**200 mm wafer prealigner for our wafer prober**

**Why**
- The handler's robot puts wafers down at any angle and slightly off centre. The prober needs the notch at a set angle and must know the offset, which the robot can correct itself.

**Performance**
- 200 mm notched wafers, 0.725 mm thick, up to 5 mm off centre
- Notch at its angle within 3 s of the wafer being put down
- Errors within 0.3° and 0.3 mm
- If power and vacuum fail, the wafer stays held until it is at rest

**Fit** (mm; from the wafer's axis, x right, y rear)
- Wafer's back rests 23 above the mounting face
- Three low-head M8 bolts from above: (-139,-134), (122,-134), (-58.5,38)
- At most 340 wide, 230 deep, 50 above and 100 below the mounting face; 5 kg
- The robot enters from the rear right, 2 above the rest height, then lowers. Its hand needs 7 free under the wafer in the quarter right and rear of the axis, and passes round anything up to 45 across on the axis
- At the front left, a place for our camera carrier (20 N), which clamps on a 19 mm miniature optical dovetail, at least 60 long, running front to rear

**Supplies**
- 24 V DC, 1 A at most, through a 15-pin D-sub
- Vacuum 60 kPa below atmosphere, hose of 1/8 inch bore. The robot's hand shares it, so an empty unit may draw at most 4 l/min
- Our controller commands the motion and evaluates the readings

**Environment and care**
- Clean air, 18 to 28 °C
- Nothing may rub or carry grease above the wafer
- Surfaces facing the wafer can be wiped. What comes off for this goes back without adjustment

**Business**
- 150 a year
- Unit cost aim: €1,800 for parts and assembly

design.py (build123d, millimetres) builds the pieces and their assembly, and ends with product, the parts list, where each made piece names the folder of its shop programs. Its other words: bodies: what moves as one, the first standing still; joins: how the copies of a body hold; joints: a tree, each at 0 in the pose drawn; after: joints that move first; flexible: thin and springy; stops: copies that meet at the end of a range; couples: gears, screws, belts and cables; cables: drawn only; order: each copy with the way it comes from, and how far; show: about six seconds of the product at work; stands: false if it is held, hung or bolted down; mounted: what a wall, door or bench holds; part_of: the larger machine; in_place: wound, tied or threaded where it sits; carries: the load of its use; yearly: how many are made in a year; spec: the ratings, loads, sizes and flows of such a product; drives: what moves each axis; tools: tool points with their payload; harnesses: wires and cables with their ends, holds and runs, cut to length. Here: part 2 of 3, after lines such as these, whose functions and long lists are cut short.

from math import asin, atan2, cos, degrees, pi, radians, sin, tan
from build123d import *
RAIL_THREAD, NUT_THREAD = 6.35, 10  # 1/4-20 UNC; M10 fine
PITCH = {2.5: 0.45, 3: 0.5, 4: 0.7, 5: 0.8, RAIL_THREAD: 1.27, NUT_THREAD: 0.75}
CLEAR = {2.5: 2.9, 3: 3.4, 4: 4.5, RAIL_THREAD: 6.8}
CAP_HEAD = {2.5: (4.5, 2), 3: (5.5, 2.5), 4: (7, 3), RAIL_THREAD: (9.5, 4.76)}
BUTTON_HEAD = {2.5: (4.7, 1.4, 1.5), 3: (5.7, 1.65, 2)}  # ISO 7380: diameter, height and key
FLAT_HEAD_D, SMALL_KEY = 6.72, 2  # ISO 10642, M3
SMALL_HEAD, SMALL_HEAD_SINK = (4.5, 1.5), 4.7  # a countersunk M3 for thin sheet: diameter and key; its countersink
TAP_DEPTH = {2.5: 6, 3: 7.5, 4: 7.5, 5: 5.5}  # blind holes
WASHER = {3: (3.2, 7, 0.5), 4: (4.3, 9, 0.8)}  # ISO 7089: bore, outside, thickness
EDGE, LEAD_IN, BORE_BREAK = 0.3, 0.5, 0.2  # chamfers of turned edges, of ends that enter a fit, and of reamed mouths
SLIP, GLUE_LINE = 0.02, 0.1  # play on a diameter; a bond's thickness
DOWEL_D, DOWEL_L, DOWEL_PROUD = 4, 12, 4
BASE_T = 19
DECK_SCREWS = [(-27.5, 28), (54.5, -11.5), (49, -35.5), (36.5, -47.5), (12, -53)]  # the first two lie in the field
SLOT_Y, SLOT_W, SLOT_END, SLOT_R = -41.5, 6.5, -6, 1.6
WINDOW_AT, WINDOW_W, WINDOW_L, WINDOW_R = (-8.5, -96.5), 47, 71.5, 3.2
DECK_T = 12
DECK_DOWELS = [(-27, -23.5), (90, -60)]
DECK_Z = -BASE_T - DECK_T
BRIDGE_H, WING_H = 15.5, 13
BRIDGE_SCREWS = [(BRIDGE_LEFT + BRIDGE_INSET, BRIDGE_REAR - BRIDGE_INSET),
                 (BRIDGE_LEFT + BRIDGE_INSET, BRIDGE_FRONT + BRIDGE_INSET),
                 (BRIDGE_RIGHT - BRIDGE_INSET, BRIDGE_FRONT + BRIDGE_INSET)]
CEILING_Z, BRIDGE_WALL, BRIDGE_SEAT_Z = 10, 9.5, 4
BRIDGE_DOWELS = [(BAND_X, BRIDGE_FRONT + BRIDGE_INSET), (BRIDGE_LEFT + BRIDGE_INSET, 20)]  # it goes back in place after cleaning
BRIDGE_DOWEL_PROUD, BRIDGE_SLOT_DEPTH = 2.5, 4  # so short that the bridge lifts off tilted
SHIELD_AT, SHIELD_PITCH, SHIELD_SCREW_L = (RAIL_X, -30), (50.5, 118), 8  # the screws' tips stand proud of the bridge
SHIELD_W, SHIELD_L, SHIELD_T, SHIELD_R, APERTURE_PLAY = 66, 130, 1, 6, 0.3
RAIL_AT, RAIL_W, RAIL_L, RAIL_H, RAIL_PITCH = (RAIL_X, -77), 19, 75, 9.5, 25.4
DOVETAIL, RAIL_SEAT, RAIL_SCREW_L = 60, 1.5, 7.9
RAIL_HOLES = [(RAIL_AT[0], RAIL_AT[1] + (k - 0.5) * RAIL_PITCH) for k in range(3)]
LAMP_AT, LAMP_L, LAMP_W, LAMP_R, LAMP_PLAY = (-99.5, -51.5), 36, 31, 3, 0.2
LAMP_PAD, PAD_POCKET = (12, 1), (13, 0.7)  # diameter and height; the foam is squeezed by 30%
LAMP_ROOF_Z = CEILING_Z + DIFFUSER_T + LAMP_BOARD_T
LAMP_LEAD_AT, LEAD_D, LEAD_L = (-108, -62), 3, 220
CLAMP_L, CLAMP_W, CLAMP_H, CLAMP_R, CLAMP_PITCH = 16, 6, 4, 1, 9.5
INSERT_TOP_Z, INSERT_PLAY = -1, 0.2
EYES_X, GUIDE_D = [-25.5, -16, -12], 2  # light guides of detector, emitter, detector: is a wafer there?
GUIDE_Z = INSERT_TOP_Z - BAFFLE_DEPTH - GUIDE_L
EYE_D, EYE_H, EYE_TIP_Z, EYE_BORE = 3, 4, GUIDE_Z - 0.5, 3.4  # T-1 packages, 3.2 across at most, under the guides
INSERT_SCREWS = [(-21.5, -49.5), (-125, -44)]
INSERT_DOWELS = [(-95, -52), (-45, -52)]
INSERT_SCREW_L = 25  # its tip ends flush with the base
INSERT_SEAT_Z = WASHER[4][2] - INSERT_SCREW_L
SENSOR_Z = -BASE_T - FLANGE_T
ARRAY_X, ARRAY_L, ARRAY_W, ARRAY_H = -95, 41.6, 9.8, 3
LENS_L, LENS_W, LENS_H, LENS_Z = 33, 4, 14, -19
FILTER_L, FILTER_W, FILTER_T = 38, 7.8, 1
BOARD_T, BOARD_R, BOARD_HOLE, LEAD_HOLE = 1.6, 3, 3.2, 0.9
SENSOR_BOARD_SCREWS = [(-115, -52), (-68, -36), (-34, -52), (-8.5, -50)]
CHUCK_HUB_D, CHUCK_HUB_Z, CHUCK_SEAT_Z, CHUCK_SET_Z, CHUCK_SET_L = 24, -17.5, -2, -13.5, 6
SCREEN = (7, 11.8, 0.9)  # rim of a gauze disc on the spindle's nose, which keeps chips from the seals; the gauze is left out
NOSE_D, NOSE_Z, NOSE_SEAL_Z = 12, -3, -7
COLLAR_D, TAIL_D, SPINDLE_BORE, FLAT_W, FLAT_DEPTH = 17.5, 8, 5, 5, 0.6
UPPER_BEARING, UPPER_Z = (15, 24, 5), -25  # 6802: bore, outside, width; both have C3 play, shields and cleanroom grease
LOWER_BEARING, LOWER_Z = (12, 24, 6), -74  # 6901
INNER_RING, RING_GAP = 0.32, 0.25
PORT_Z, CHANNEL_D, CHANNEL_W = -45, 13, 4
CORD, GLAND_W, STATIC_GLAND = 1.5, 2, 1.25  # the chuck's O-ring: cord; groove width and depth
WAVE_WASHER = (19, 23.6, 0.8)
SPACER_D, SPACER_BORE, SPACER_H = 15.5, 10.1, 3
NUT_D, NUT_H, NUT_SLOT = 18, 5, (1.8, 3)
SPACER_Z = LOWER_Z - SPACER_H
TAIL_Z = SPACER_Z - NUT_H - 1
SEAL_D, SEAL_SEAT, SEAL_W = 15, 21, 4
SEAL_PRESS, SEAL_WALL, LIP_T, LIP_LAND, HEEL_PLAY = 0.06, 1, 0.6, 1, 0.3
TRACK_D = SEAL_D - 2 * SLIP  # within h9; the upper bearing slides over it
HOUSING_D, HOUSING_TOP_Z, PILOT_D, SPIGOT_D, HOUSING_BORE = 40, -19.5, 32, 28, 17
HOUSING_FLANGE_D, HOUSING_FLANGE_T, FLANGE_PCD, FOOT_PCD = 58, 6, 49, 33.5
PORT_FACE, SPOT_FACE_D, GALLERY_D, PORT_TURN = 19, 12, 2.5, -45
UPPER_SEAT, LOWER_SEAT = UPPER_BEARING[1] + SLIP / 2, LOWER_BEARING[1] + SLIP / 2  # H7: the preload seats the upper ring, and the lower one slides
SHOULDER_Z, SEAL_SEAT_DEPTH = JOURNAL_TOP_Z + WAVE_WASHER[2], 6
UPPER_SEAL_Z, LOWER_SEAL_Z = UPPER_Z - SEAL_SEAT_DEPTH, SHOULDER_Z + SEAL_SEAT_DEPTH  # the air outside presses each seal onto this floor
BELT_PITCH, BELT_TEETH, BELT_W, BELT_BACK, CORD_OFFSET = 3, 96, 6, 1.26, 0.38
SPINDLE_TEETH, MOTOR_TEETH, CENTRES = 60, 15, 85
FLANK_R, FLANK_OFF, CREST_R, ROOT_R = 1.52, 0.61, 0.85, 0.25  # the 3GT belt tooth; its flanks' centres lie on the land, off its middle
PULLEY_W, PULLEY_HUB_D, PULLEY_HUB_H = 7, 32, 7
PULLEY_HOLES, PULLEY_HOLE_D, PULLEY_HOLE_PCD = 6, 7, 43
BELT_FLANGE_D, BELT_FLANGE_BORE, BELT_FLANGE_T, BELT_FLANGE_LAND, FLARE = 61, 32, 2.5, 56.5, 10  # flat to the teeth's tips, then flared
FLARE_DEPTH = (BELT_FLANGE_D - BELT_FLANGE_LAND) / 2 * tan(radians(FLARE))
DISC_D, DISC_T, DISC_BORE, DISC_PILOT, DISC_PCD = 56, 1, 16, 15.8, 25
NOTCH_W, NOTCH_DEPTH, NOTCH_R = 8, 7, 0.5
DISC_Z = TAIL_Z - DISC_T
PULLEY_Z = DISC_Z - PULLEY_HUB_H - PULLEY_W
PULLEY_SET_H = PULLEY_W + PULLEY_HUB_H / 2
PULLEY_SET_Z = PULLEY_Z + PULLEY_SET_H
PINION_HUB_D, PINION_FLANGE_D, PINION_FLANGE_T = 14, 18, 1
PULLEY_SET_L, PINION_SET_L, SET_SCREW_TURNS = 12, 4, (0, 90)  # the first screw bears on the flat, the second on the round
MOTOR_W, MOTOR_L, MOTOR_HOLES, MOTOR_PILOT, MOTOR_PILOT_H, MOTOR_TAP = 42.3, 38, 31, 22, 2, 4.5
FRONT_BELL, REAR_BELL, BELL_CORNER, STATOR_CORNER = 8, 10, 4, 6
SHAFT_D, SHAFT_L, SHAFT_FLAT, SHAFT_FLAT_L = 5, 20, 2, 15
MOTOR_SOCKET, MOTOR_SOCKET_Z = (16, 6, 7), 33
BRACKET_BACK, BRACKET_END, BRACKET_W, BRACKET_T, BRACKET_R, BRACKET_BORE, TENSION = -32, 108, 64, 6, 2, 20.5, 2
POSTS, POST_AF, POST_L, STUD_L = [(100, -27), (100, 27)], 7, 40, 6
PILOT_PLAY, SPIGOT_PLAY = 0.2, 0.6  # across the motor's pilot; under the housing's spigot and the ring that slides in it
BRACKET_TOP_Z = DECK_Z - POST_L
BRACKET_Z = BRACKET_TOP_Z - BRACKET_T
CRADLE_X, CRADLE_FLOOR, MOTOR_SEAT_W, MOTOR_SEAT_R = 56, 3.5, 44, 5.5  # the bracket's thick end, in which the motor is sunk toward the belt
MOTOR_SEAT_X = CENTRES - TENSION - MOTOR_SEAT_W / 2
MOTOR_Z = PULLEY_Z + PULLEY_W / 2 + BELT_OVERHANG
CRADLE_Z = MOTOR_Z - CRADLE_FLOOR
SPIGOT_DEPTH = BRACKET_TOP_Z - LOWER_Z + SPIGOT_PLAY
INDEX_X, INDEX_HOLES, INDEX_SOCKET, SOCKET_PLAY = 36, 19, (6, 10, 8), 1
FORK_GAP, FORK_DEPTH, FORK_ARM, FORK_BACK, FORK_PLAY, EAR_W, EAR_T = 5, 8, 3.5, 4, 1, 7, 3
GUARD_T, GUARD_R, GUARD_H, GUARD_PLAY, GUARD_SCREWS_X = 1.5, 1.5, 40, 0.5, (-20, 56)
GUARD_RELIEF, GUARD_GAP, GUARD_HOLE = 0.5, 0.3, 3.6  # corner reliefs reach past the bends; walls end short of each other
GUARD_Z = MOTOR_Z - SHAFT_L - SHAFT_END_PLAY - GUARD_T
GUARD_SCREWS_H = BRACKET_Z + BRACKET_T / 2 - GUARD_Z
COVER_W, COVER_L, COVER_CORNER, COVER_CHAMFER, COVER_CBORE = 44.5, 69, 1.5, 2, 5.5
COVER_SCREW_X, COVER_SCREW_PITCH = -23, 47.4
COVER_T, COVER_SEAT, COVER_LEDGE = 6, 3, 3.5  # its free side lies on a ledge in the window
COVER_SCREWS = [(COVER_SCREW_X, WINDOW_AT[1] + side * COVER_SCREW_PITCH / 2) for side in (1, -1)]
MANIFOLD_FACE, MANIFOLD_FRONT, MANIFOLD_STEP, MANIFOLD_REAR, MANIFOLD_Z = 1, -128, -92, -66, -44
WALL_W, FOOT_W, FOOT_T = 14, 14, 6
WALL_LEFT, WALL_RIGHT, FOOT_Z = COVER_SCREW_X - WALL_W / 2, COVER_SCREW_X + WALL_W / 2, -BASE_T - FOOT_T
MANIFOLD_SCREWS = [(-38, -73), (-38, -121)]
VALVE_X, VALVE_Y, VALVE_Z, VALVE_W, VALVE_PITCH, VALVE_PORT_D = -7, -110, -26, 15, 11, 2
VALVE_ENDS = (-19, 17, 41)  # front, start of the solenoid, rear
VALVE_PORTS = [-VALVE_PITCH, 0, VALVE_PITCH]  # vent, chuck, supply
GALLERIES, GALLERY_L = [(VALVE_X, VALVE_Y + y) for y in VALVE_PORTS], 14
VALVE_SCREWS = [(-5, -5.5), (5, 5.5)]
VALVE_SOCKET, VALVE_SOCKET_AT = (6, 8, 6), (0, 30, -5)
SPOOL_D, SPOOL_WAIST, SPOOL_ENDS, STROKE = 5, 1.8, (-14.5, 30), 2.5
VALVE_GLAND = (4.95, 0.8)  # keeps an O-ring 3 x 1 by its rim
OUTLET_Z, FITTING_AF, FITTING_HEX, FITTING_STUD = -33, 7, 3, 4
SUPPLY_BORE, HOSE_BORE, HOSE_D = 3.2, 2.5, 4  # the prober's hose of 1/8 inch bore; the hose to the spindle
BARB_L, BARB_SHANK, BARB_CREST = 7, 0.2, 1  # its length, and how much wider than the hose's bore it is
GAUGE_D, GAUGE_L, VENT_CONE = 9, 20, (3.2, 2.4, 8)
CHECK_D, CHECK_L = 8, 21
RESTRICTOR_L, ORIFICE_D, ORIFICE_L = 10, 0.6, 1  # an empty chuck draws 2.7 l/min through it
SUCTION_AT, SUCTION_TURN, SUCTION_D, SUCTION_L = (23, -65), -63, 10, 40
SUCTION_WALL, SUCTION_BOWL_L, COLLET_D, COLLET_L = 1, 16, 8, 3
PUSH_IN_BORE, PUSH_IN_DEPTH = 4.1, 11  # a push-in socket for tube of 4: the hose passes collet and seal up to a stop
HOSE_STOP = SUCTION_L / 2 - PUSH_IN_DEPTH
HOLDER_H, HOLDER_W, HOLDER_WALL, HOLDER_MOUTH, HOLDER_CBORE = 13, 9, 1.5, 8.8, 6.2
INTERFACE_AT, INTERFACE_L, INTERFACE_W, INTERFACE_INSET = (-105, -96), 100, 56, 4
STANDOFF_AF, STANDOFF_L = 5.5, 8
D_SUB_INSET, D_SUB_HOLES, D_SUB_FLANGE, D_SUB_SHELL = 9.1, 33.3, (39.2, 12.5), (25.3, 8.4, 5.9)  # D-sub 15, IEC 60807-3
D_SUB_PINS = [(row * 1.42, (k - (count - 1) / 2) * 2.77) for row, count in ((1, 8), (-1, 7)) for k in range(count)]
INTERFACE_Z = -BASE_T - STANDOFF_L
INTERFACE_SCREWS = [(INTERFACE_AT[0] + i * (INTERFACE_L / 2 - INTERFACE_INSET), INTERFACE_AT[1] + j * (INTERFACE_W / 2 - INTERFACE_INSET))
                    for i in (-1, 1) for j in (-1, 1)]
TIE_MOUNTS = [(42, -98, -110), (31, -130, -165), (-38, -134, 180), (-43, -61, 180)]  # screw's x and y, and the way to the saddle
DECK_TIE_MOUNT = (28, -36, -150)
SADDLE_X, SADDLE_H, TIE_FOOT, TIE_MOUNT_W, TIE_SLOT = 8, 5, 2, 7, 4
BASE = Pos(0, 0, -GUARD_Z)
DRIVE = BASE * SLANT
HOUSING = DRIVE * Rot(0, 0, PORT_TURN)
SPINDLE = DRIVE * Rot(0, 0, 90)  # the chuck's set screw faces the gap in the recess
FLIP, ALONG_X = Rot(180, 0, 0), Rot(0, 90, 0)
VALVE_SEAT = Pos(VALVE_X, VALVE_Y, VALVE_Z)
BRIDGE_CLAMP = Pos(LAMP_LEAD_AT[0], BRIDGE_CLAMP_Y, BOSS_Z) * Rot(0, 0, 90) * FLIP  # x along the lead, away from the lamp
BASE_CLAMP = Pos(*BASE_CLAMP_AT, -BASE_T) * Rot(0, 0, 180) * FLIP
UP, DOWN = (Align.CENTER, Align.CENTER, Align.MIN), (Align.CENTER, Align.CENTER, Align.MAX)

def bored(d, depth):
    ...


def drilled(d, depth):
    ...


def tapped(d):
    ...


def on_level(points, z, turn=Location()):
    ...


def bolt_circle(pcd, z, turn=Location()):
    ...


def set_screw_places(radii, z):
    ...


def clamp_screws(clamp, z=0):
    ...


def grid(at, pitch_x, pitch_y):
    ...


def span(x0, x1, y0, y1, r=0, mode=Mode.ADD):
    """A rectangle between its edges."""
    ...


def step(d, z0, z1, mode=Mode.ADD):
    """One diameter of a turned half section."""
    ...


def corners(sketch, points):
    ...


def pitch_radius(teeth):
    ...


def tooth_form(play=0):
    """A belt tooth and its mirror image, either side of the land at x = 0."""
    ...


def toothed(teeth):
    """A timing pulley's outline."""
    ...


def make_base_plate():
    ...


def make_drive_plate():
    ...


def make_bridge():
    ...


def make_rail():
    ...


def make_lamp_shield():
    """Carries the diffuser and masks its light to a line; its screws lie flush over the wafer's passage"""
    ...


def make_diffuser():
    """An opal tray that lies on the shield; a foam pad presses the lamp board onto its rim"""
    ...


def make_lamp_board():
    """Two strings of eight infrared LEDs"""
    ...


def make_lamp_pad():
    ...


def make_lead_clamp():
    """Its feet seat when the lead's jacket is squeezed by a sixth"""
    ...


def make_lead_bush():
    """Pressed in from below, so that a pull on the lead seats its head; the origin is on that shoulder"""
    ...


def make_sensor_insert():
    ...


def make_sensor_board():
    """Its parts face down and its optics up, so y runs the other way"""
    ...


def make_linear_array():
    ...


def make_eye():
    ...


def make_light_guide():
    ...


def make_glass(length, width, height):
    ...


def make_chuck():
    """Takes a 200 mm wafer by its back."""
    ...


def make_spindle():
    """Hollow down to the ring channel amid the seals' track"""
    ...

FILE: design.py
def make_spindle_housing():
    """Two bearing seats with the rotary vacuum joint between them"""
    flange_z = DECK_Z - HOUSING_FLANGE_T
    with BuildPart() as housing:
        with BuildSketch(Plane.XZ) as section:
            step(PILOT_D - 2 * SLIP, DECK_Z, HOUSING_TOP_Z)
            step(HOUSING_FLANGE_D, flange_z, DECK_Z)
            step(HOUSING_D, BRACKET_TOP_Z, flange_z)
            step(SPIGOT_D - 2 * SLIP, LOWER_Z, BRACKET_TOP_Z)
            step(HOUSING_BORE, LOWER_Z, HOUSING_TOP_Z, Mode.SUBTRACT)
            step(UPPER_SEAT, UPPER_Z, HOUSING_TOP_Z, Mode.SUBTRACT)
            step(SEAL_SEAT, UPPER_SEAL_Z, UPPER_Z, Mode.SUBTRACT)
            step(LOWER_SEAT, LOWER_Z, SHOULDER_Z, Mode.SUBTRACT)
            step(SEAL_SEAT, SHOULDER_Z, LOWER_SEAL_Z, Mode.SUBTRACT)
            chamfer(corners(section, [(PILOT_D / 2, HOUSING_TOP_Z), (UPPER_SEAT / 2, HOUSING_TOP_Z), (SPIGOT_D / 2, LOWER_Z), (LOWER_SEAT / 2, LOWER_Z)]), LEAD_IN)
            chamfer(corners(section, [(HOUSING_FLANGE_D / 2, DECK_Z), (HOUSING_FLANGE_D / 2, flange_z), (HOUSING_D / 2, BRACKET_TOP_Z)]), EDGE)
            chamfer(corners(section, [(SEAL_SEAT / 2, UPPER_Z), (SEAL_SEAT / 2, SHOULDER_Z)]), EDGE)
        revolve(axis=Axis.Z)
        with Locations(*bolt_circle(FLANGE_PCD, DECK_Z)):
            bored(CLEAR[4], HOUSING_FLANGE_T)
        with Locations(*bolt_circle(FOOT_PCD, BRACKET_TOP_Z, FLIP)):
            tapped(3)
        with Locations(Pos(PORT_FACE, 0, PORT_Z) * ALONG_X):
            Cylinder(SPOT_FACE_D / 2, HOUSING_D / 2 - PORT_FACE + 1, align=UP, mode=Mode.SUBTRACT)
            tapped(5)
            bored(GALLERY_D, PORT_FACE)
    return housing.part


def make_rotary_seal():
    """Stands on its heel and opens toward the air; its steel case and the spring behind its lip are drawn as one with it"""
    lip, rim = (TRACK_D - SEAL_PRESS) / 2, (SEAL_SEAT + SEAL_PRESS) / 2
    with BuildPart() as seal:
        with BuildSketch(Plane.XZ) as section:
            Polygon((lip + HEEL_PLAY, 0), (rim, 0), (rim, SEAL_W), (rim - SEAL_WALL, SEAL_W), (rim - SEAL_WALL, SEAL_WALL),
                    (lip + HEEL_PLAY + LIP_T, SEAL_WALL), (lip + LIP_T, SEAL_W), (lip, SEAL_W), (lip, SEAL_W - LIP_LAND), align=None)
            chamfer(corners(section, [(rim, 0), (lip, SEAL_W)]), EDGE)
        revolve(axis=Axis.Z)
    return seal.part


def make_ring(bore, outside, height):
    with BuildPart() as ring:
        with BuildSketch():
            Circle(outside / 2)
            Circle(bore / 2, mode=Mode.SUBTRACT)
        extrude(amount=height)
    return ring.part


def make_spacer():
    """Passes the nut's force to the lower bearing's inner ring alone"""
    with BuildPart() as spacer:
        Cylinder(SPACER_D / 2, SPACER_H, align=UP)
        chamfer(spacer.edges().filter_by(GeomType.CIRCLE), EDGE)
        Hole(SPACER_BORE / 2)
    return spacer.part


def make_inner_ring(bore, outside, width):
    return make_ring(bore, bore + INNER_RING * (outside - bore), width)


def make_outer_ring(bore, outside, width):
    return make_ring(bore + INNER_RING * (outside - bore) + 2 * RING_GAP, outside, width)


def make_o_ring(bore, cord):
    with BuildPart() as ring:
        Torus((bore + cord) / 2, cord / 2)
    return ring.part


# Belt drive

def make_spindle_pulley():
    """Sixty teeth; its hub carries the index disc and its back the belt flange"""
    hub_top, rim = PULLEY_W + PULLEY_HUB_H, toothed(SPINDLE_TEETH)
    with BuildPart() as pulley:
        with BuildSketch():
            add(rim)
            with PolarLocations(PULLEY_HOLE_PCD / 2, PULLEY_HOLES, 180 / PULLEY_HOLES):
                Circle(PULLEY_HOLE_D / 2, mode=Mode.SUBTRACT)
        extrude(amount=PULLEY_W)
        Cylinder(PULLEY_HUB_D / 2, hub_top, align=UP)
        chamfer(pulley.edges().sort_by(Axis.Z)[-1], EDGE)
        Cylinder(DISC_PILOT / 2, hub_top + DISC_T, align=UP)
        chamfer(pulley.edges().sort_by(Axis.Z)[-1], EDGE)
        with Locations(Pos(0, 0, hub_top + DISC_T), FLIP):
            CounterSinkHole(TAIL_D / 2, TAIL_D / 2 + BORE_BREAK, counter_sink_angle=90)
        with Locations(*bolt_circle(DISC_PCD, hub_top)):
            tapped(2.5)
        with Locations(*set_screw_places(2 * [PULLEY_HUB_D / 2], PULLEY_SET_H)):
            bored(3, PULLEY_HUB_D / 2)
        with Locations(*bolt_circle(PULLEY_HOLE_PCD, PULLEY_W)):
            bored(3, PULLEY_W)
    return pulley.part


def make_belt_flange():
    """Keeps the belt from sinking off the upright pulley; its countersunk screws centre it"""
    bore, rim = BELT_FLANGE_BORE / 2, BELT_FLANGE_D / 2
    with BuildPart() as flange:
        with BuildSketch(Plane.XZ) as section:
            Polygon((bore, 0), (bore, -BELT_FLANGE_T), (rim, -BELT_FLANGE_T), (rim, -FLARE_DEPTH), (BELT_FLANGE_LAND / 2, 0), align=None)
            chamfer(corners(section, [(bore, 0), (rim, -BELT_FLANGE_T)]), EDGE)
        revolve(axis=Axis.Z)
        with Locations(*bolt_circle(PULLEY_HOLE_PCD, -BELT_FLANGE_T, FLIP)):
            CounterSinkHole(CLEAR[3] / 2, FLAT_HEAD_D / 2, counter_sink_angle=90)
    return flange.part


def make_index_disc():
    """Its notch marks the home angle, and passes the sensor's fork when the pulley goes on"""
    with BuildPart() as disc:
        with BuildSketch():
            Circle(DISC_D / 2)
            Circle(DISC_BORE / 2, mode=Mode.SUBTRACT)
            with Locations(*bolt_circle(DISC_PCD, 0)):
                Circle(CLEAR[2.5] / 2, mode=Mode.SUBTRACT)
            with Locations((0, -DISC_D / 2)):
                RectangleRounded(NOTCH_W, 2 * NOTCH_DEPTH, NOTCH_R, mode=Mode.SUBTRACT)
        extrude(amount=DISC_T)
    return disc.part


def make_motor_bracket():
    """Ties the motor to the spindle housing, with its face close over the belt; slots tension the belt"""
    with BuildPart() as bracket:
        with BuildSketch(Plane.XY.offset(BRACKET_T)):
            span(BRACKET_BACK, BRACKET_END, -BRACKET_W / 2, BRACKET_W / 2, BRACKET_R)
            Circle(BRACKET_BORE / 2, mode=Mode.SUBTRACT)
            with Locations(Rot(0, 0, PORT_TURN)), Locations(*bolt_circle(FOOT_PCD, 0)):
                Circle(CLEAR[3] / 2, mode=Mode.SUBTRACT)
            with Locations(*POSTS):
                Circle(CLEAR[4] / 2, mode=Mode.SUBTRACT)
            with Locations((CENTRES, 0)):
                SlotCenterToCenter(2 * TENSION, MOTOR_PILOT + PILOT_PLAY, mode=Mode.SUBTRACT)
                with GridLocations(MOTOR_HOLES, MOTOR_HOLES, 2, 2):
                    SlotCenterToCenter(2 * TENSION, CLEAR[3], mode=Mode.SUBTRACT)
            with Locations((INDEX_X, 0)):
                RectangleRounded(INDEX_SOCKET[0] + 2 * SOCKET_PLAY, INDEX_SOCKET[1] + 2 * SOCKET_PLAY, BRACKET_R, mode=Mode.SUBTRACT)
                with GridLocations(0, INDEX_HOLES, 1, 2):
                    Circle(3 / 2, mode=Mode.SUBTRACT)
        extrude(amount=CRADLE_Z - BRACKET_TOP_Z)
        with BuildSketch():  # room for index disc and sensor
            span(BRACKET_BACK, CRADLE_X, -BRACKET_W / 2, BRACKET_W / 2)
        extrude(amount=CRADLE_Z - BRACKET_Z, mode=Mode.SUBTRACT)
        with BuildSketch(Plane.XY.offset(BRACKET_T)):  # the motor's seat, open at the end
            span(MOTOR_SEAT_X, BRACKET_END + 2 * MOTOR_SEAT_R, -MOTOR_SEAT_W / 2, MOTOR_SEAT_W / 2, MOTOR_SEAT_R)
        extrude(amount=MOTOR_Z - BRACKET_TOP_Z, mode=Mode.SUBTRACT)
        with Locations((0, 0, BRACKET_T)):  # takes the housing's spigot
            bored(SPIGOT_D, SPIGOT_DEPTH)
        with Locations(*guard_screws(BRACKET_W / 2, BRACKET_T / 2)):
            tapped(3)
    return bracket.part


def guard_screws(y, z):
    return [Pos(x, side * y, z) * Rot(-side * 90, 0, 0) for side in (1, -1) for x in GUARD_SCREWS_X]


def channel(start, end, height):
    """The section of a folded channel between its walls' inner faces."""
    with BuildSketch() as section:
        span(start - GUARD_T, end + GUARD_T, 0, 2 * height, GUARD_R + GUARD_T)
        span(start, end, GUARD_T, 3 * height, GUARD_R, Mode.SUBTRACT)
        span(start - GUARD_T, end + GUARD_T, height, 2 * height, mode=Mode.SUBTRACT)
    return section.sketch


def make_belt_guard():
    """A folded tray that keeps fingers out and catches belt dust"""
    back, end, half = BRACKET_BACK - GUARD_PLAY, BRACKET_END + GUARD_PLAY, BRACKET_W / 2
    relief = GUARD_R + GUARD_RELIEF
    with BuildPart() as guard:
        extrude(Plane.YZ.offset(back + relief) * channel(-half, half, GUARD_H), end - back - 2 * relief)
        extrude(Plane.XZ * channel(back, end, GUARD_H), half - relief, both=True)
        with BuildSketch(Plane.XY.offset(GUARD_T + relief)):  # above the reliefs the walls close the corners
            span(back + GUARD_GAP, end - GUARD_GAP, -half - GUARD_T, half + GUARD_T)
            span(back - GUARD_T, end + GUARD_T, GUARD_GAP - half, half - GUARD_GAP)
            span(back, end, -half, half, mode=Mode.SUBTRACT)
        extrude(amount=GUARD_H - GUARD_T - relief)
        with Locations(*guard_screws(half + GUARD_T, GUARD_SCREWS_H)):
            bored(GUARD_HOLE, GUARD_T)
    return guard.part


def make_motor_case():
    """The origin is on the mounting face; the shaft points down."""
    stator_end = MOTOR_L - REAR_BELL
    with BuildPart() as case:
        for start, end, corner in ((0, FRONT_BELL, BELL_CORNER), (FRONT_BELL, stator_end, STATOR_CORNER), (stator_end, MOTOR_L, BELL_CORNER)):
            with BuildSketch(Plane.XY.offset(start)) as section:
                Rectangle(MOTOR_W, MOTOR_W)
                chamfer(section.vertices(), corner)
            extrude(amount=end - start)
        Cylinder(MOTOR_PILOT / 2, MOTOR_PILOT_H, align=DOWN)
        Hole(SHAFT_D / 2 + 0.03)
        with Locations(*on_level(grid((0, 0), MOTOR_HOLES, MOTOR_HOLES), 0, FLIP)):
            bored(3, MOTOR_TAP)
        with Locations((0, -(MOTOR_W + MOTOR_SOCKET[1]) / 2, MOTOR_SOCKET_Z)):
            Box(*MOTOR_SOCKET)
    return case.part


def make_motor_shaft():
    with BuildPart() as shaft:
        with Locations((0, 0, -SHAFT_L)):
            Cylinder(SHAFT_D / 2, SHAFT_L + MOTOR_L - 1, align=UP)
            with Locations((SHAFT_FLAT + SHAFT_D / 2, 0, 0)):
                Box(SHAFT_D, SHAFT_D, SHAFT_FLAT_L, align=UP, mode=Mode.SUBTRACT)
    return shaft.part


def make_motor_pulley():
    with BuildPart() as pulley:
        extrude(toothed(MOTOR_TEETH), PULLEY_W)
        Cylinder(PINION_FLANGE_D / 2, PINION_FLANGE_T, align=DOWN)
        with Locations((0, 0, PULLEY_W)):
            Cylinder(PINION_FLANGE_D / 2, PINION_FLANGE_T, align=UP)
            Cylinder(PINION_HUB_D / 2, PULLEY_HUB_H, align=UP)
        Hole(SHAFT_D / 2)
        with Locations(*set_screw_places(2 * [PINION_HUB_D / 2], PULLEY_SET_H)):
            bored(3, PINION_HUB_D / 2)
    return pulley.part


def make_belt():
    big, small = pitch_radius(SPINDLE_TEETH), pitch_radius(MOTOR_TEETH)
    lean = asin((big - small) / CENTRES)
    wrap, run = big * (pi / 2 + lean), CENTRES * cos(lean)

    def loop(off, mode):
        """All within off of the pitch line."""
        a, b = big + off, small + off
        Circle(a, mode=mode)
        with Locations((CENTRES, 0)):
            Circle(b, mode=mode)
        s, c = sin(lean), cos(lean)
        Polygon((a * s, -a * c), (CENTRES + b * s, -b * c), (CENTRES + b * s, b * c), (a * s, a * c), align=None, mode=mode)

    def tooth(k):
        """The place of tooth k, counted either way from the far side of the spindle pulley."""
        side, along = (1 if k > 0 else -1), abs(k) * BELT_PITCH
        if along < wrap:
            return Rot(0, 0, 180 - side * degrees(along / big)) * Pos(big - CORD_OFFSET, 0)
        if along < wrap + run:
            return Rot(0, 0, side * (90 - degrees(lean))) * Pos(big - CORD_OFFSET, side * (wrap - along))
        return Pos(CENTRES, 0) * Rot(0, 0, side * (BELT_TEETH / 2 - abs(k)) * 360 / MOTOR_TEETH) * Pos(small - CORD_OFFSET, 0)

    form = tooth_form()
    with BuildSketch() as rooted:
        add(form)
        span(0, BELT_BACK / 2, -BELT_PITCH / 2, BELT_PITCH / 2)
        fillet(corners(rooted, [(0, side * (FLANK_R - FLANK_OFF)) for side in (1, -1)]), ROOT_R)
    with BuildPart() as belt:
        with BuildSketch():
            loop(BELT_BACK - CORD_OFFSET, Mode.ADD)
            loop(-CORD_OFFSET, Mode.SUBTRACT)
            with Locations(*[tooth(k - BELT_TEETH // 2) for k in range(BELT_TEETH)]):
                add(rooted.sketch)
        extrude(amount=BELT_W)
    return belt.part


def make_index_sensor():
    """A slotted light barrier; the origin is on its mounting face, between the ears."""
    gap_z = DISC_Z + DISC_T / 2 - BRACKET_Z
    tips = DISC_D / 2 - NOTCH_DEPTH + FORK_PLAY - INDEX_X
    with BuildPart() as sensor:
        with BuildSketch(Plane.XZ):
            span(tips, FORK_BACK, gap_z - FORK_GAP / 2 - FORK_ARM, 0)
            span(tips, tips + FORK_DEPTH, gap_z - FORK_GAP / 2, gap_z + FORK_GAP / 2, mode=Mode.SUBTRACT)
        extrude(amount=NOTCH_W / 2 - FORK_PLAY, both=True)
        with BuildSketch():
            SlotCenterToCenter(INDEX_HOLES, EAR_W, rotation=90)
            with GridLocations(0, INDEX_HOLES, 1, 2):
                Circle(CLEAR[3] / 2, mode=Mode.SUBTRACT)
        extrude(amount=-EAR_T)
        Box(*INDEX_SOCKET, align=UP)
    return sensor.part


# Vacuum

def make_manifold():
    """A block under the window, on which the valve stands with its screws upright; the wall beside it carries the cover"""
    with BuildPart() as manifold:
        with BuildSketch(Plane.XZ.offset(-MANIFOLD_STEP)):
            span(WALL_LEFT, MANIFOLD_FACE, MANIFOLD_Z, VALVE_Z)
            span(WALL_LEFT, WALL_RIGHT, VALVE_Z, FOOT_Z)
        extrude(amount=MANIFOLD_STEP - MANIFOLD_FRONT)
        with BuildSketch(Plane.XZ.offset(-MANIFOLD_REAR)):  # wall and foot
            span(WALL_LEFT, WALL_RIGHT, FOOT_Z, -COVER_T)
            span(WALL_LEFT - FOOT_W, WALL_LEFT, FOOT_Z, -BASE_T)
        extrude(amount=MANIFOLD_REAR - MANIFOLD_FRONT)
        with Locations(*on_level(MANIFOLD_SCREWS, -BASE_T)):
            bored(CLEAR[4], FOOT_T)
        with Locations(*on_level(GALLERIES, MANIFOLD_Z, FLIP)):
            drilled(GALLERY_D, GALLERY_L)
            tapped(5)
        with Locations(Pos(MANIFOLD_FACE, VALVE_Y, OUTLET_Z) * ALONG_X):
            tapped(5)
        with Locations(VALVE_SEAT):
            with Locations(*[(0, y) for y in VALVE_PORTS]):
                Hole(VALVE_PORT_D / 2)
            with Locations(*VALVE_SCREWS):
                tapped(2.5)
        with Locations(*on_level(COVER_SCREWS, -COVER_T)):
            tapped(2.5)
    return manifold.part


def make_pocket_cover():
    with BuildPart() as cover:
        with BuildSketch() as outline:
            Rectangle(COVER_W, COVER_L)
            chamfer(outline.vertices(), COVER_CORNER)
        extrude(amount=-COVER_T)
        with BuildSketch(Plane.YZ):  # bevel along the front
            Polygon((-COVER_L / 2, -COVER_CHAMFER), (COVER_CHAMFER - COVER_L / 2, 0), (-COVER_L / 2, 0), align=None)
        extrude(amount=COVER_W / 2, both=True, mode=Mode.SUBTRACT)
        with Locations((COVER_SCREW_X - WINDOW_AT[0], 0)), GridLocations(0, COVER_SCREW_PITCH, 1, 2):
            CounterBoreHole(CLEAR[2.5] / 2, COVER_CBORE / 2, COVER_SEAT)
    return cover.part


def make_valve_body():
    """The origin is on the mounting face, at the middle port."""
    front, solenoid, rear = VALVE_ENDS
    with BuildPart() as valve:
        with BuildSketch():
            span(-VALVE_W / 2, VALVE_W / 2, front, solenoid)
            with Locations(*VALVE_SCREWS):
                Circle(CLEAR[2.5] / 2, mode=Mode.SUBTRACT)
        extrude(amount=VALVE_W)
        with BuildSketch(Plane.XZ.offset(-rear)), Locations((0, VALVE_W / 2)):
            RectangleRounded(VALVE_W, VALVE_W - 1, 2)
        extrude(amount=rear - solenoid)
        with Locations(VALVE_SOCKET_AT):
            Box(*VALVE_SOCKET, align=UP)
        with Locations(Pos(0, SPOOL_ENDS[1], VALVE_W / 2) * Rot(-90, 0, 0)):
            bored(SPOOL_D, SPOOL_ENDS[1] - SPOOL_ENDS[0] + STROKE)
        with Locations(*on_level([(0, y) for y in VALVE_PORTS], 0, FLIP)):
            bored(VALVE_PORT_D, VALVE_W / 2)
            bored(*VALVE_GLAND)
    return valve.part


def make_valve_spool():
    """At rest its waist joins the chuck to the supply, so the wafer stays held without current; the solenoid shifts it to the vent."""
    waist_end = VALVE_PITCH + VALVE_PORT_D / 2
    with BuildPart() as spool:
        with BuildSketch():
            step(SPOOL_D - 2 * SLIP, *SPOOL_ENDS)
            span(SPOOL_WAIST / 2, SPOOL_D, STROKE - waist_end, waist_end, mode=Mode.SUBTRACT)
        revolve(axis=Axis.Y)
    return spool.part


def fitting_stud():
    """An M5 stud, with the origin on the sealing face; the hexagon includes the gasket"""
    with BuildSketch() as hexagon:
        RegularPolygon(FITTING_AF / 2, 6, major_radius=False)
    extrude(hexagon.sketch, FITTING_HEX)
    Cylinder(5 / 2, FITTING_STUD, align=DOWN)


def make_barb(hose_bore):
    with BuildPart() as barb:
        fitting_stud()
        Cylinder((hose_bore + BARB_SHANK) / 2, FITTING_HEX + BARB_L, align=UP)
        with Locations((0, 0, FITTING_HEX + BARB_L)):
            Cone((hose_bore + BARB_CREST) / 2, (hose_bore + BARB_SHANK) / 2, BARB_L / 2, align=DOWN)
        Hole(VALVE_PORT_D / 2)
    return barb.part


def make_check_valve():
    """Keeps the chuck's vacuum when the supply fails; it is drawn open, without its poppet"""
    with BuildPart() as check:
        fitting_stud()
        with Locations((0, 0, CHECK_L)):
            Cylinder(CHECK_D / 2, CHECK_L - FITTING_HEX, align=DOWN)
            bored(5, TAP_DEPTH[5])
        Hole(GALLERY_D / 2)
    return check.part


def make_restrictor():
    """Keeps an empty chuck from bleeding the prober's vacuum; it lies on the supply's side, so it doesn't slow the venting."""
    with BuildPart() as restrictor:
        fitting_stud()
        with Locations((0, 0, RESTRICTOR_L)):
            Cylinder(CHECK_D / 2, RESTRICTOR_L - FITTING_HEX, align=DOWN)
            bored(5, TAP_DEPTH[5])
        with Locations((0, 0, RESTRICTOR_L - TAP_DEPTH[5] - ORIFICE_L)):
            bored(GALLERY_D, RESTRICTOR_L)
        Hole(ORIFICE_D / 2)
    return restrictor.part


def make_suction_filter():
    """A clear case between two push-in collets, drawn without its element"""
    half = SUCTION_L / 2
    with BuildPart() as case:
        with BuildSketch(Plane.XZ) as section:
            step(COLLET_D, -half, half)
            step(SUCTION_D, COLLET_L - half, half - COLLET_L)
            chamfer(section.vertices().group_by(Axis.X)[-1], LEAD_IN)
            step(PUSH_IN_BORE, -half, -HOSE_STOP, Mode.SUBTRACT)
            step(PUSH_IN_BORE, HOSE_STOP, half, Mode.SUBTRACT)
            step(HOSE_BORE, -half, half, Mode.SUBTRACT)
            step(SUCTION_D - 2 * SUCTION_WALL, -SUCTION_BOWL_L / 2, SUCTION_BOWL_L / 2, Mode.SUBTRACT)
        revolve(axis=Axis.Z)
    return case.part


def make_filter_holder():
    """A spring clip on a foot; the filter lies along x and snaps in along z."""
    with BuildPart() as holder:
        with BuildSketch(Plane.YZ):
            span(-HOLDER_W / 2, HOLDER_W / 2, 0, HOLDER_H)
            with Locations((0, HOLDER_H)):
                Circle(SUCTION_D / 2 + HOLDER_WALL)
                Circle(SUCTION_D / 2 - SLIP, mode=Mode.SUBTRACT)
                Rectangle(HOLDER_MOUTH, SUCTION_D, align=UP[1:], mode=Mode.SUBTRACT)
        extrude(amount=HOLDER_W / 2, both=True)
        with Locations((0, 0, HOLDER_H)):
            CounterBoreHole(CLEAR[3] / 2, HOLDER_CBORE / 2, HOLDER_H - TIE_FOOT)
    return holder.part


def make_vent_filter():
    with BuildPart() as vent:
        fitting_stud()
        with Locations((0, 0, FITTING_HEX)):
            Cone(*VENT_CONE, align=UP)
            bored(GALLERY_D, FITTING_HEX + FITTING_STUD)
    return vent.part


def make_vacuum_sensor():
    with BuildPart() as sensor:
        fitting_stud()
        with Locations((0, 0, FITTING_HEX)):
            Cylinder(GAUGE_D / 2, GAUGE_L - FITTING_HEX, align=UP)
            bored(GALLERY_D, FITTING_HEX + FITTING_STUD)
        chamfer(sensor.edges().sort_by(Axis.Z)[-1], 1)
    return sensor.part


# Electrics

def make_interface_board():
    """Host socket, stepper driver, 5 V regulator, and the switches of valve and lamp"""
    with BuildPart() as board:
        with BuildSketch():
            RectangleRounded(INTERFACE_L, INTERFACE_W, BOARD_R)
            with GridLocations(INTERFACE_L - 2 * INTERFACE_INSET, INTERFACE_W - 2 * INTERFACE_INSET, 2, 2):
                Circle(BOARD_HOLE / 2, mode=Mode.SUBTRACT)
            with Locations((D_SUB_INSET - INTERFACE_L / 2, 0)):
                with GridLocations(0, D_SUB_HOLES, 1, 2):
                    Circle(BOARD_HOLE / 2, mode=Mode.SUBTRACT)
                with Locations(*D_SUB_PINS):
                    Circle(LEAD_HOLE / 2, mode=Mode.SUBTRACT)
        extrude(amount=BOARD_T)
    return board.part


def make_host_connector():
    """A right-angle D-sub that faces -x; the origin is on the board, amid its solder pins."""
    (width, height), (shell_w, shell_h, shell_l) = D_SUB_FLANGE, D_SUB_SHELL
    face = Plane((-D_SUB_INSET, 0, height / 2), x_dir=(0, -1, 0), z_dir=(-1, 0, 0))
    with BuildPart() as connector:
        for back, across, high in ((3, width, 2.5), (3, shell_w, height - 1.5), (2.5 - D_SUB_INSET, width, height)):  # foot, insulator, flange
            with BuildSketch():
                span(-D_SUB_INSET, back, -across / 2, across / 2)
            extrude(amount=high)
        with BuildSketch(face) as shell:
            Trapezoid(shell_w + 1, shell_h + 1, 80, rotation=180)
            fillet(shell.vertices(), 2.5)
            offset(amount=-0.5, mode=Mode.SUBTRACT)
            with Locations(*[(y, x) for x, y in D_SUB_PINS]):
                Circle(0.5)
            with GridLocations(D_SUB_HOLES, 0, 2, 1):  # jack posts
                RegularPolygon(2.7, 6)
                Circle(1.4, mode=Mode.SUBTRACT)
        extrude(amount=shell_l)
        with Locations(*D_SUB_PINS):
            Cylinder(0.3, 3, align=DOWN)
        with GridLocations(0, D_SUB_HOLES, 1, 2):  # board locks
            Cylinder(1.5, 3, align=DOWN)
    return connector.part


def make_tie_mount():
    with BuildPart() as mount:
        with BuildSketch(Plane.XZ):
            span(-SADDLE_X / 2, SADDLE_X, 0, TIE_FOOT)
            with Locations((SADDLE_X, 0)):
                Rectangle(TIE_SLOT + 2 * TIE_FOOT, SADDLE_H, align=UP[1:])
                Rectangle(TIE_SLOT, SADDLE_H - TIE_FOOT, align=UP[1:], mode=Mode.SUBTRACT)
        extrude(amount=TIE_MOUNT_W / 2, both=True)
        Hole(CLEAR[3] / 2)
    return mount.part


# Fasteners

def hex_socket(key, z, depth):
    with BuildSketch(Plane.XY.offset(z)) as hexagon:
        RegularPolygon(key / 2, 6, major_radius=False, rotation=30)
    extrude(hexagon.sketch, -depth, mode=Mode.SUBTRACT)


def make_cap_screw(d, length):
    head, key = CAP_HEAD[d]
    with BuildPart() as screw:
        with BuildSketch(Plane.XZ) as section:
            step(head, 0, d)
            step(d, -length, 0)
            chamfer(corners(section, [(head / 2, d), (d / 2, -length)]), d / 10)
        revolve(axis=Axis.Z)
        hex_socket(key, d, 0.55 * d)
    return screw.part


def make_button_screw(d, length):
    """ISO 7380."""
    head, height, key = BUTTON_HEAD[d]
    rim, crown = (head / 2, 0.15 * height), (0.65 * key, height)
    with BuildPart() as screw:
        with BuildSketch(Plane.XZ) as section:
            with BuildLine():
                Polyline(crown, (0, height), (0, -length), (d / 2, -length), (d / 2, 0), (head / 2, 0), rim)
                RadiusArc(rim, crown, -d)
            make_face()
            chamfer(corners(section, [(d / 2, -length)]), EDGE)
        revolve(axis=Axis.Z)
        hex_socket(key, height, 0.55 * key)
    return screw.part

def make_countersunk_screw(length, head=FLAT_HEAD_D, key=SMALL_KEY):
    """M3; ISO 10642, unless another head is given."""
    with BuildPart() as screw:
        Cylinder(3 / 2, length, align=DOWN)
        chamfer(screw.edges().sort_by(Axis.Z)[0], EDGE)
        Cone(3 / 2, head / 2, (head - 3) / 2, align=DOWN)
        hex_socket(key, 0, 0.55 * SMALL_KEY)
    return screw.part


def make_set_screw(length):
    """ISO 4026, M3."""
    with BuildPart() as screw:
        Cylinder(3 / 2, length, align=DOWN)
        chamfer(screw.edges().sort_by(Axis.Z)[0], 0.35)
        hex_socket(1.5, 0, 1.5)
    return screw.part


def make_dowel():
    with BuildPart() as dowel:
        Cylinder(DOWEL_D / 2, DOWEL_L, align=UP)
        chamfer(dowel.edges().filter_by(GeomType.CIRCLE), 0.4)
    return dowel.part


def make_nut():
    """A slotted bearing nut, without the friction ring that grips the thread"""
    with BuildPart() as nut:
        Cylinder(NUT_D / 2, NUT_H, align=UP)
        chamfer(nut.edges().filter_by(GeomType.CIRCLE), LEAD_IN)
        Hole(NUT_THREAD / 2)
        with PolarLocations(NUT_D / 2, 4):
            Box(2 * NUT_SLOT[0], NUT_SLOT[1], NUT_H, align=UP, mode=Mode.SUBTRACT)
    return nut.part


def make_standoff(d, across_flats, length):
    """The origin is on the face round its stud, which points down."""
    with BuildPart() as standoff:
        with BuildSketch():
            RegularPolygon(across_flats / 2, 6, major_radius=False)
        extrude(amount=length)
        Cylinder(d / 2, STUD_L, align=DOWN)
        with Locations((0, 0, length)):
            bored(d, 2 * d)
    return standoff.part


# Places that both pieces and lines refer to
MOTOR = DRIVE * Pos(CENTRES, 0, MOTOR_Z)
PINION = DRIVE * Pos(CENTRES, 0, PULLEY_Z + PULLEY_W) * FLIP  # teeth toward the motor, hub below
INDEX = DRIVE * Pos(INDEX_X, 0, BRACKET_Z)
VALVE = BASE * VALVE_SEAT
INTERFACE = BASE * Pos(*INTERFACE_AT, INTERFACE_Z) * FLIP
HOUSING_PORT = HOUSING * Pos(PORT_FACE, 0, PORT_Z) * ALONG_X
OUTLET = BASE * Pos(MANIFOLD_FACE, VALVE_Y, OUTLET_Z) * ALONG_X
VENT, GAUGE, CHECK = [BASE * p for p in on_level(GALLERIES, MANIFOLD_Z, FLIP)]
RESTRICTOR = CHECK * Pos(0, 0, CHECK_L)
INLET = RESTRICTOR * Pos(0, 0, RESTRICTOR_L)
HOLDER = BASE * Pos(*SUCTION_AT, DECK_Z) * Rot(0, 0, SUCTION_TURN) * FLIP
SUCTION = HOLDER * Pos(0, 0, HOLDER_H) * ALONG_X  # z runs with the air
CLAMPS = [BASE * BRIDGE_CLAMP, BASE * BASE_CLAMP]
TIES = [BASE * Pos(x, y, z) * Rot(0, 0, turn) * FLIP for z, mounts in ((-BASE_T, TIE_MOUNTS), (DECK_Z, [DECK_TIE_MOUNT])) for x, y, turn in mounts]

if __name__ == "__main__":
    m4_screw, m3_screw, button_screw = make_cap_screw(4, 12), make_cap_screw(3, 8), make_button_screw(3, 8)
    bracket_screw, post_screw, board_screw = make_button_screw(3, 12), make_cap_screw(4, 25), make_cap_screw(3, 6)
    lead_clamp, clamp_screw = make_lead_clamp(), make_button_screw(2.5, 8)
    cover_screw, disc_screw, valve_screw = make_cap_screw(2.5, 8), make_cap_screw(2.5, 6), make_cap_screw(2.5, 20)
    rail_screw, bridge_screw, flange_screw = make_cap_screw(RAIL_THREAD, RAIL_SCREW_L), make_cap_screw(4, 10), make_countersunk_screw(8)
    m3_washer, m4_washer = make_ring(*WASHER[3]), make_ring(*WASHER[4])
    post, standoff = make_standoff(4, POST_AF, POST_L), make_standoff(3, STANDOFF_AF, STANDOFF_L)
    shield_screw, shield_screw_z = make_countersunk_screw(SHIELD_SCREW_L, *SMALL_HEAD), CEILING_Z - SHIELD_T + (SMALL_HEAD_SINK - SMALL_HEAD[0]) / 2
    rotary_seal, valve_seal, light_guide = make_rotary_seal(), make_o_ring(3, 1), make_light_guide()
    dowel, eye, barb, tie_mount = make_dowel(), make_eye(), make_barb(HOSE_BORE), make_tie_mount()
    pinion_set_screw, pulley_set_screw = make_set_screw(PINION_SET_L), make_set_screw(PULLEY_SET_L)
    dowel_ends = on_level(DECK_DOWELS + INSERT_DOWELS, -BASE_T - DOWEL_PROUD) + on_level(BRIDGE_DOWELS, BRIDGE_DOWEL_PROUD - DOWEL_L)
    motor_holes = grid((CENTRES, 0), MOTOR_HOLES, MOTOR_HOLES)
    pinion_tips = set_screw_places([SHAFT_FLAT, SHAFT_D / 2], PULLEY_SET_H)
    pulley_tips = set_screw_places([TAIL_D / 2 - FLAT_DEPTH, (TAIL_D - SLIP) / 2], PULLEY_SET_Z)

    assembly = Compound(children=[
        BASE * make_base_plate(),  # Base plate-1
        *[BASE * p * dowel for p in dowel_ends],  # Dowel
        BASE * Pos(0, 0, DECK_Z) * make_drive_plate(),  # Drive plate-1
        *[BASE * p * m4_screw for p in on_level(DECK_SCREWS, DECK_Z + DECK_T / 2, FLIP)],  # Drive plate screw

        HOUSING * make_spindle_housing(),  # Spindle housing-1
        *[HOUSING * p * m4_screw for p in bolt_circle(FLANGE_PCD, DECK_Z - HOUSING_FLANGE_T, FLIP)],  # Housing screw
        SPINDLE * make_spindle(),  # Spindle-1
        BASE * Pos(0, 0, UPPER_Z) * make_inner_ring(*UPPER_BEARING),  # Upper bearing inner ring-1
        BASE * Pos(0, 0, UPPER_Z) * make_outer_ring(*UPPER_BEARING),  # Upper bearing outer ring-1
        BASE * Pos(0, 0, LOWER_Z) * make_inner_ring(*LOWER_BEARING),  # Lower bearing inner ring-1
        BASE * Pos(0, 0, LOWER_Z) * make_outer_ring(*LOWER_BEARING),  # Lower bearing outer ring-1
        *[BASE * p * rotary_seal for p in (Pos(0, 0, UPPER_SEAL_Z), Pos(0, 0, LOWER_SEAL_Z) * FLIP)],  # Rotary seal
        BASE * Pos(0, 0, LOWER_Z + LOWER_BEARING[2]) * make_ring(*WAVE_WASHER),  # Wave washer-1
        BASE * Pos(0, 0, SPACER_Z) * make_spacer(),  # Spacer-1
        SPINDLE * Pos(0, 0, SPACER_Z - NUT_H) * make_nut(),  # Spindle nut-1
        BASE * Pos(0, 0, NOSE_SEAL_Z) * make_o_ring(9, CORD),  # Chuck seal-1
        BASE * Pos(0, 0, NOSE_Z) * make_ring(*SCREEN),  # Chip screen-1
        SPINDLE * make_chuck(),  # Chuck-1
        SPINDLE * Pos(NOSE_D / 2 - FLAT_DEPTH + CHUCK_SET_L, 0, CHUCK_SET_Z) * ALONG_X * make_set_screw(CHUCK_SET_L),  # Chuck set screw-1

        *[DRIVE * p * post for p in on_level(POSTS, DECK_Z, FLIP)],  # Bracket post
        DRIVE * Pos(0, 0, BRACKET_Z) * make_motor_bracket(),  # Motor bracket-1
        *[HOUSING * p * bracket_screw for p in bolt_circle(FOOT_PCD, BRACKET_Z, FLIP)],  # Bracket screw
        *[DRIVE * p * post_screw for p in on_level(POSTS, CRADLE_Z, FLIP)],  # Post screw
        MOTOR * make_motor_case(),  # Motor case-1
        MOTOR * make_motor_shaft(),  # Motor shaft-1
        *[DRIVE * p * m3_washer for p in on_level(motor_holes, CRADLE_Z, FLIP)],  # Motor washer
        *[DRIVE * p * button_screw for p in on_level(motor_holes, CRADLE_Z - WASHER[3][2], FLIP)],  # Motor screw
        PINION * make_motor_pulley(),  # Motor pulley-1
        *[PINION * p * Pos(0, 0, PINION_SET_L) * pinion_set_screw for p in pinion_tips],  # Motor pulley set screw
        SPINDLE * Pos(0, 0, PULLEY_Z) * make_spindle_pulley(),  # Spindle pulley-1
        *[SPINDLE * p * Pos(0, 0, PULLEY_SET_L) * pulley_set_screw for p in pulley_tips],  # Spindle pulley set screw
        SPINDLE * Pos(0, 0, DISC_Z) * make_index_disc(),  # Index disc-1
        *[SPINDLE * p * disc_screw for p in bolt_circle(DISC_PCD, TAIL_Z)],  # Disc screw
        INDEX * make_index_sensor(),  # Index sensor-1
        *[INDEX * Pos(0, side * INDEX_HOLES / 2, -EAR_T) * FLIP * m3_screw for side in (1, -1)],  # Index sensor screw
        DRIVE * Pos(0, 0, PULLEY_Z + (PULLEY_W - BELT_W) / 2) * make_belt(),  # Belt-1
        SPINDLE * Pos(0, 0, PULLEY_Z) * make_belt_flange(),  # Belt flange-1
        *[SPINDLE * p * flange_screw for p in bolt_circle(PULLEY_HOLE_PCD, PULLEY_Z - BELT_FLANGE_T, FLIP)],  # Flange screw
        DRIVE * Pos(0, 0, GUARD_Z) * make_belt_guard(),  # Belt guard-1
        *[DRIVE * p * board_screw for p in guard_screws(BRACKET_W / 2 + GUARD_T, BRACKET_Z + BRACKET_T / 2)],  # Guard screw

        BASE * make_sensor_insert(),  # Sensor insert-1
        *[BASE * p * m4_washer for p in on_level(INSERT_SCREWS, INSERT_SEAT_Z, FLIP)],  # Insert washer
        BASE * Pos(*INSERT_SCREWS[0], -INSERT_SCREW_L) * FLIP * make_cap_screw(4, INSERT_SCREW_L),  # Long insert screw-1
        BASE * Pos(*INSERT_SCREWS[1], -INSERT_SCREW_L) * FLIP * m4_screw,  # Short insert screw-1
        BASE * Pos(ARRAY_X, SLOT_Y, LENS_Z) * make_glass(LENS_L, LENS_W, LENS_H),  # Lens array-1
        BASE * Pos(ARRAY_X, SLOT_Y, INSERT_TOP_Z - FILTER_T) * make_glass(FILTER_L, FILTER_W, FILTER_T),  # Optical filter-1
        *[BASE * Pos(x, SLOT_Y, GUIDE_Z) * light_guide for x in EYES_X],  # Light guide
        BASE * Pos(0, 0, SENSOR_Z) * FLIP * make_sensor_board(),  # Sensor board-1
        BASE * Pos(ARRAY_X, SLOT_Y, SENSOR_Z) * make_linear_array(),  # Linear array-1
        BASE * Pos(EYES_X[1], SLOT_Y, EYE_TIP_Z) * eye,  # Presence emitter-1
        *[BASE * Pos(x, SLOT_Y, EYE_TIP_Z) * eye for x in EYES_X[::2]],  # Presence detector
        *[BASE * p * m3_screw for p in on_level(SENSOR_BOARD_SCREWS, SENSOR_Z - BOARD_T, FLIP)],  # Sensor board screw

        BASE * make_manifold(),  # Manifold-1
        *[BASE * p * m4_screw for p in on_level(MANIFOLD_SCREWS, -BASE_T - FOOT_T, FLIP)],  # Manifold screw
        VALVE * make_valve_body(),  # Valve body-1
        VALVE * Pos(0, 0, VALVE_W / 2) * make_valve_spool(),  # Valve spool-1
        *[VALVE * Pos(0, y, VALVE_GLAND[1] / 2) * valve_seal for y in VALVE_PORTS],  # Valve seal
        *[VALVE * p * valve_screw for p in on_level(VALVE_SCREWS, VALVE_W)],  # Valve screw
        CHECK * make_check_valve(),  # Check valve-1
        RESTRICTOR * make_restrictor(),  # Restrictor-1
        INLET * make_barb(SUPPLY_BORE),  # Inlet barb-1
        GAUGE * make_vacuum_sensor(),  # Vacuum sensor-1
        VENT * make_vent_filter(),  # Vent filter-1
        *[p * barb for p in (OUTLET, HOUSING_PORT)],  # Hose barb
        HOLDER * make_filter_holder(),  # Filter holder-1
        HOLDER * Pos(0, 0, TIE_FOOT) * button_screw,  # Filter holder screw-1
        SUCTION * make_suction_filter(),  # Suction filter-1
        BASE * Pos(*WINDOW_AT) * make_pocket_cover(),  # Pocket cover-1
        *[BASE * p * cover_screw for p in on_level(COVER_SCREWS, -COVER_SEAT)],  # Cover screw

        *[BASE * p * standoff for p in on_level(INTERFACE_SCREWS, -BASE_T, FLIP)],  # Board standoff
        INTERFACE * make_interface_board(),  # Interface board-1
        INTERFACE * Pos(D_SUB_INSET - INTERFACE_L / 2, 0, BOARD_T) * make_host_connector(),  # Host connector-1
        *[BASE * p * board_screw for p in on_level(INTERFACE_SCREWS, INTERFACE_Z - BOARD_T, FLIP)],  # Interface board screw
        *[p * tie_mount for p in TIES],  # Tie mount
        *[p * Pos(0, 0, TIE_FOOT) * button_screw for p in TIES],  # Tie mount screw

        BASE * make_bridge(),  # Bridge-1
        *[BASE * p * bridge_screw for p in on_level(BRIDGE_SCREWS, BRIDGE_SEAT_Z)],  # Bridge screw
        BASE * Pos(*LAMP_AT, LAMP_ROOF_Z + PAD_POCKET[1]) * make_lamp_pad(),  # Lamp pad-1
        BASE * Pos(*LAMP_AT, LAMP_ROOF_Z) * FLIP * make_lamp_board(),  # Lamp board-1
        BASE * Pos(*LAMP_AT, CEILING_Z) * make_diffuser(),  # Diffuser-1
        BASE * Pos(*SHIELD_AT, CEILING_Z - SHIELD_T) * make_lamp_shield(),  # Lamp shield-1
        *[BASE * p * shield_screw for p in on_level(grid(SHIELD_AT, *SHIELD_PITCH), shield_screw_z, FLIP)],  # Shield screw
        BASE * Pos(*LAMP_LEAD_AT, -BASE_T) * make_lead_bush(),  # Lead bush-1
        *[p * lead_clamp for p in CLAMPS],  # Lead clamp
        *[p * clamp_screw for clamp in CLAMPS for p in clamp_screws(clamp, CLAMP_H)],  # Lead clamp screw
        BASE * Pos(*RAIL_AT, BRIDGE_H) * make_rail(),  # Rail-1
        *[BASE * p * rail_screw for p in on_level(RAIL_HOLES[:2], BRIDGE_H + RAIL_SEAT)],  # Rail screw
    ])


def point(frame, x=0, y=0, z=0):
    return [round(v, 3) for v in (frame * Pos(x, y, z)).position]


def way(frame, x=0, y=0, z=0):
    return [round(v, 6) for v in (frame * Pos(x, y, z)).position - frame.position]


def copies(name, count):
    return [f"{name}-{k + 1}" for k in range(count)]


def made(folder, material, finish):
    return {"folder": folder, "material": material, "finish": finish}


def thread(male, d, start, end):
    return {"male": male, "d": d, "pitch": PITCH[d], "from": list(start), "to": list(end)}


def standoff_threads(d, length):
    return [thread(True, d, (0, 0, 0), (0, 0, -STUD_L)), thread(False, d, (0, 0, length), (0, 0, length - 2 * d))]


def put(names, side, travel):
    return {"put": [names] if isinstance(names, str) else names, "from": side, "travel": travel}


def socket(copy, kind, frame, at, out, row):
    return {"on": copy, "by": kind, "at": point(frame, *at), "out": way(frame, *out), "row": way(frame, *row)}


def header(ref):
    return {"board": "Interface board-1", "ref": ref}


def tie(number, bundle_d):
    mount = TIES[number - 1]
    return {"tie": f"Tie mount-{number}", "at": point(mount, SADDLE_X, 0, SADDLE_H + bundle_d / 2 + 0.1), "along": way(mount, x=1)}
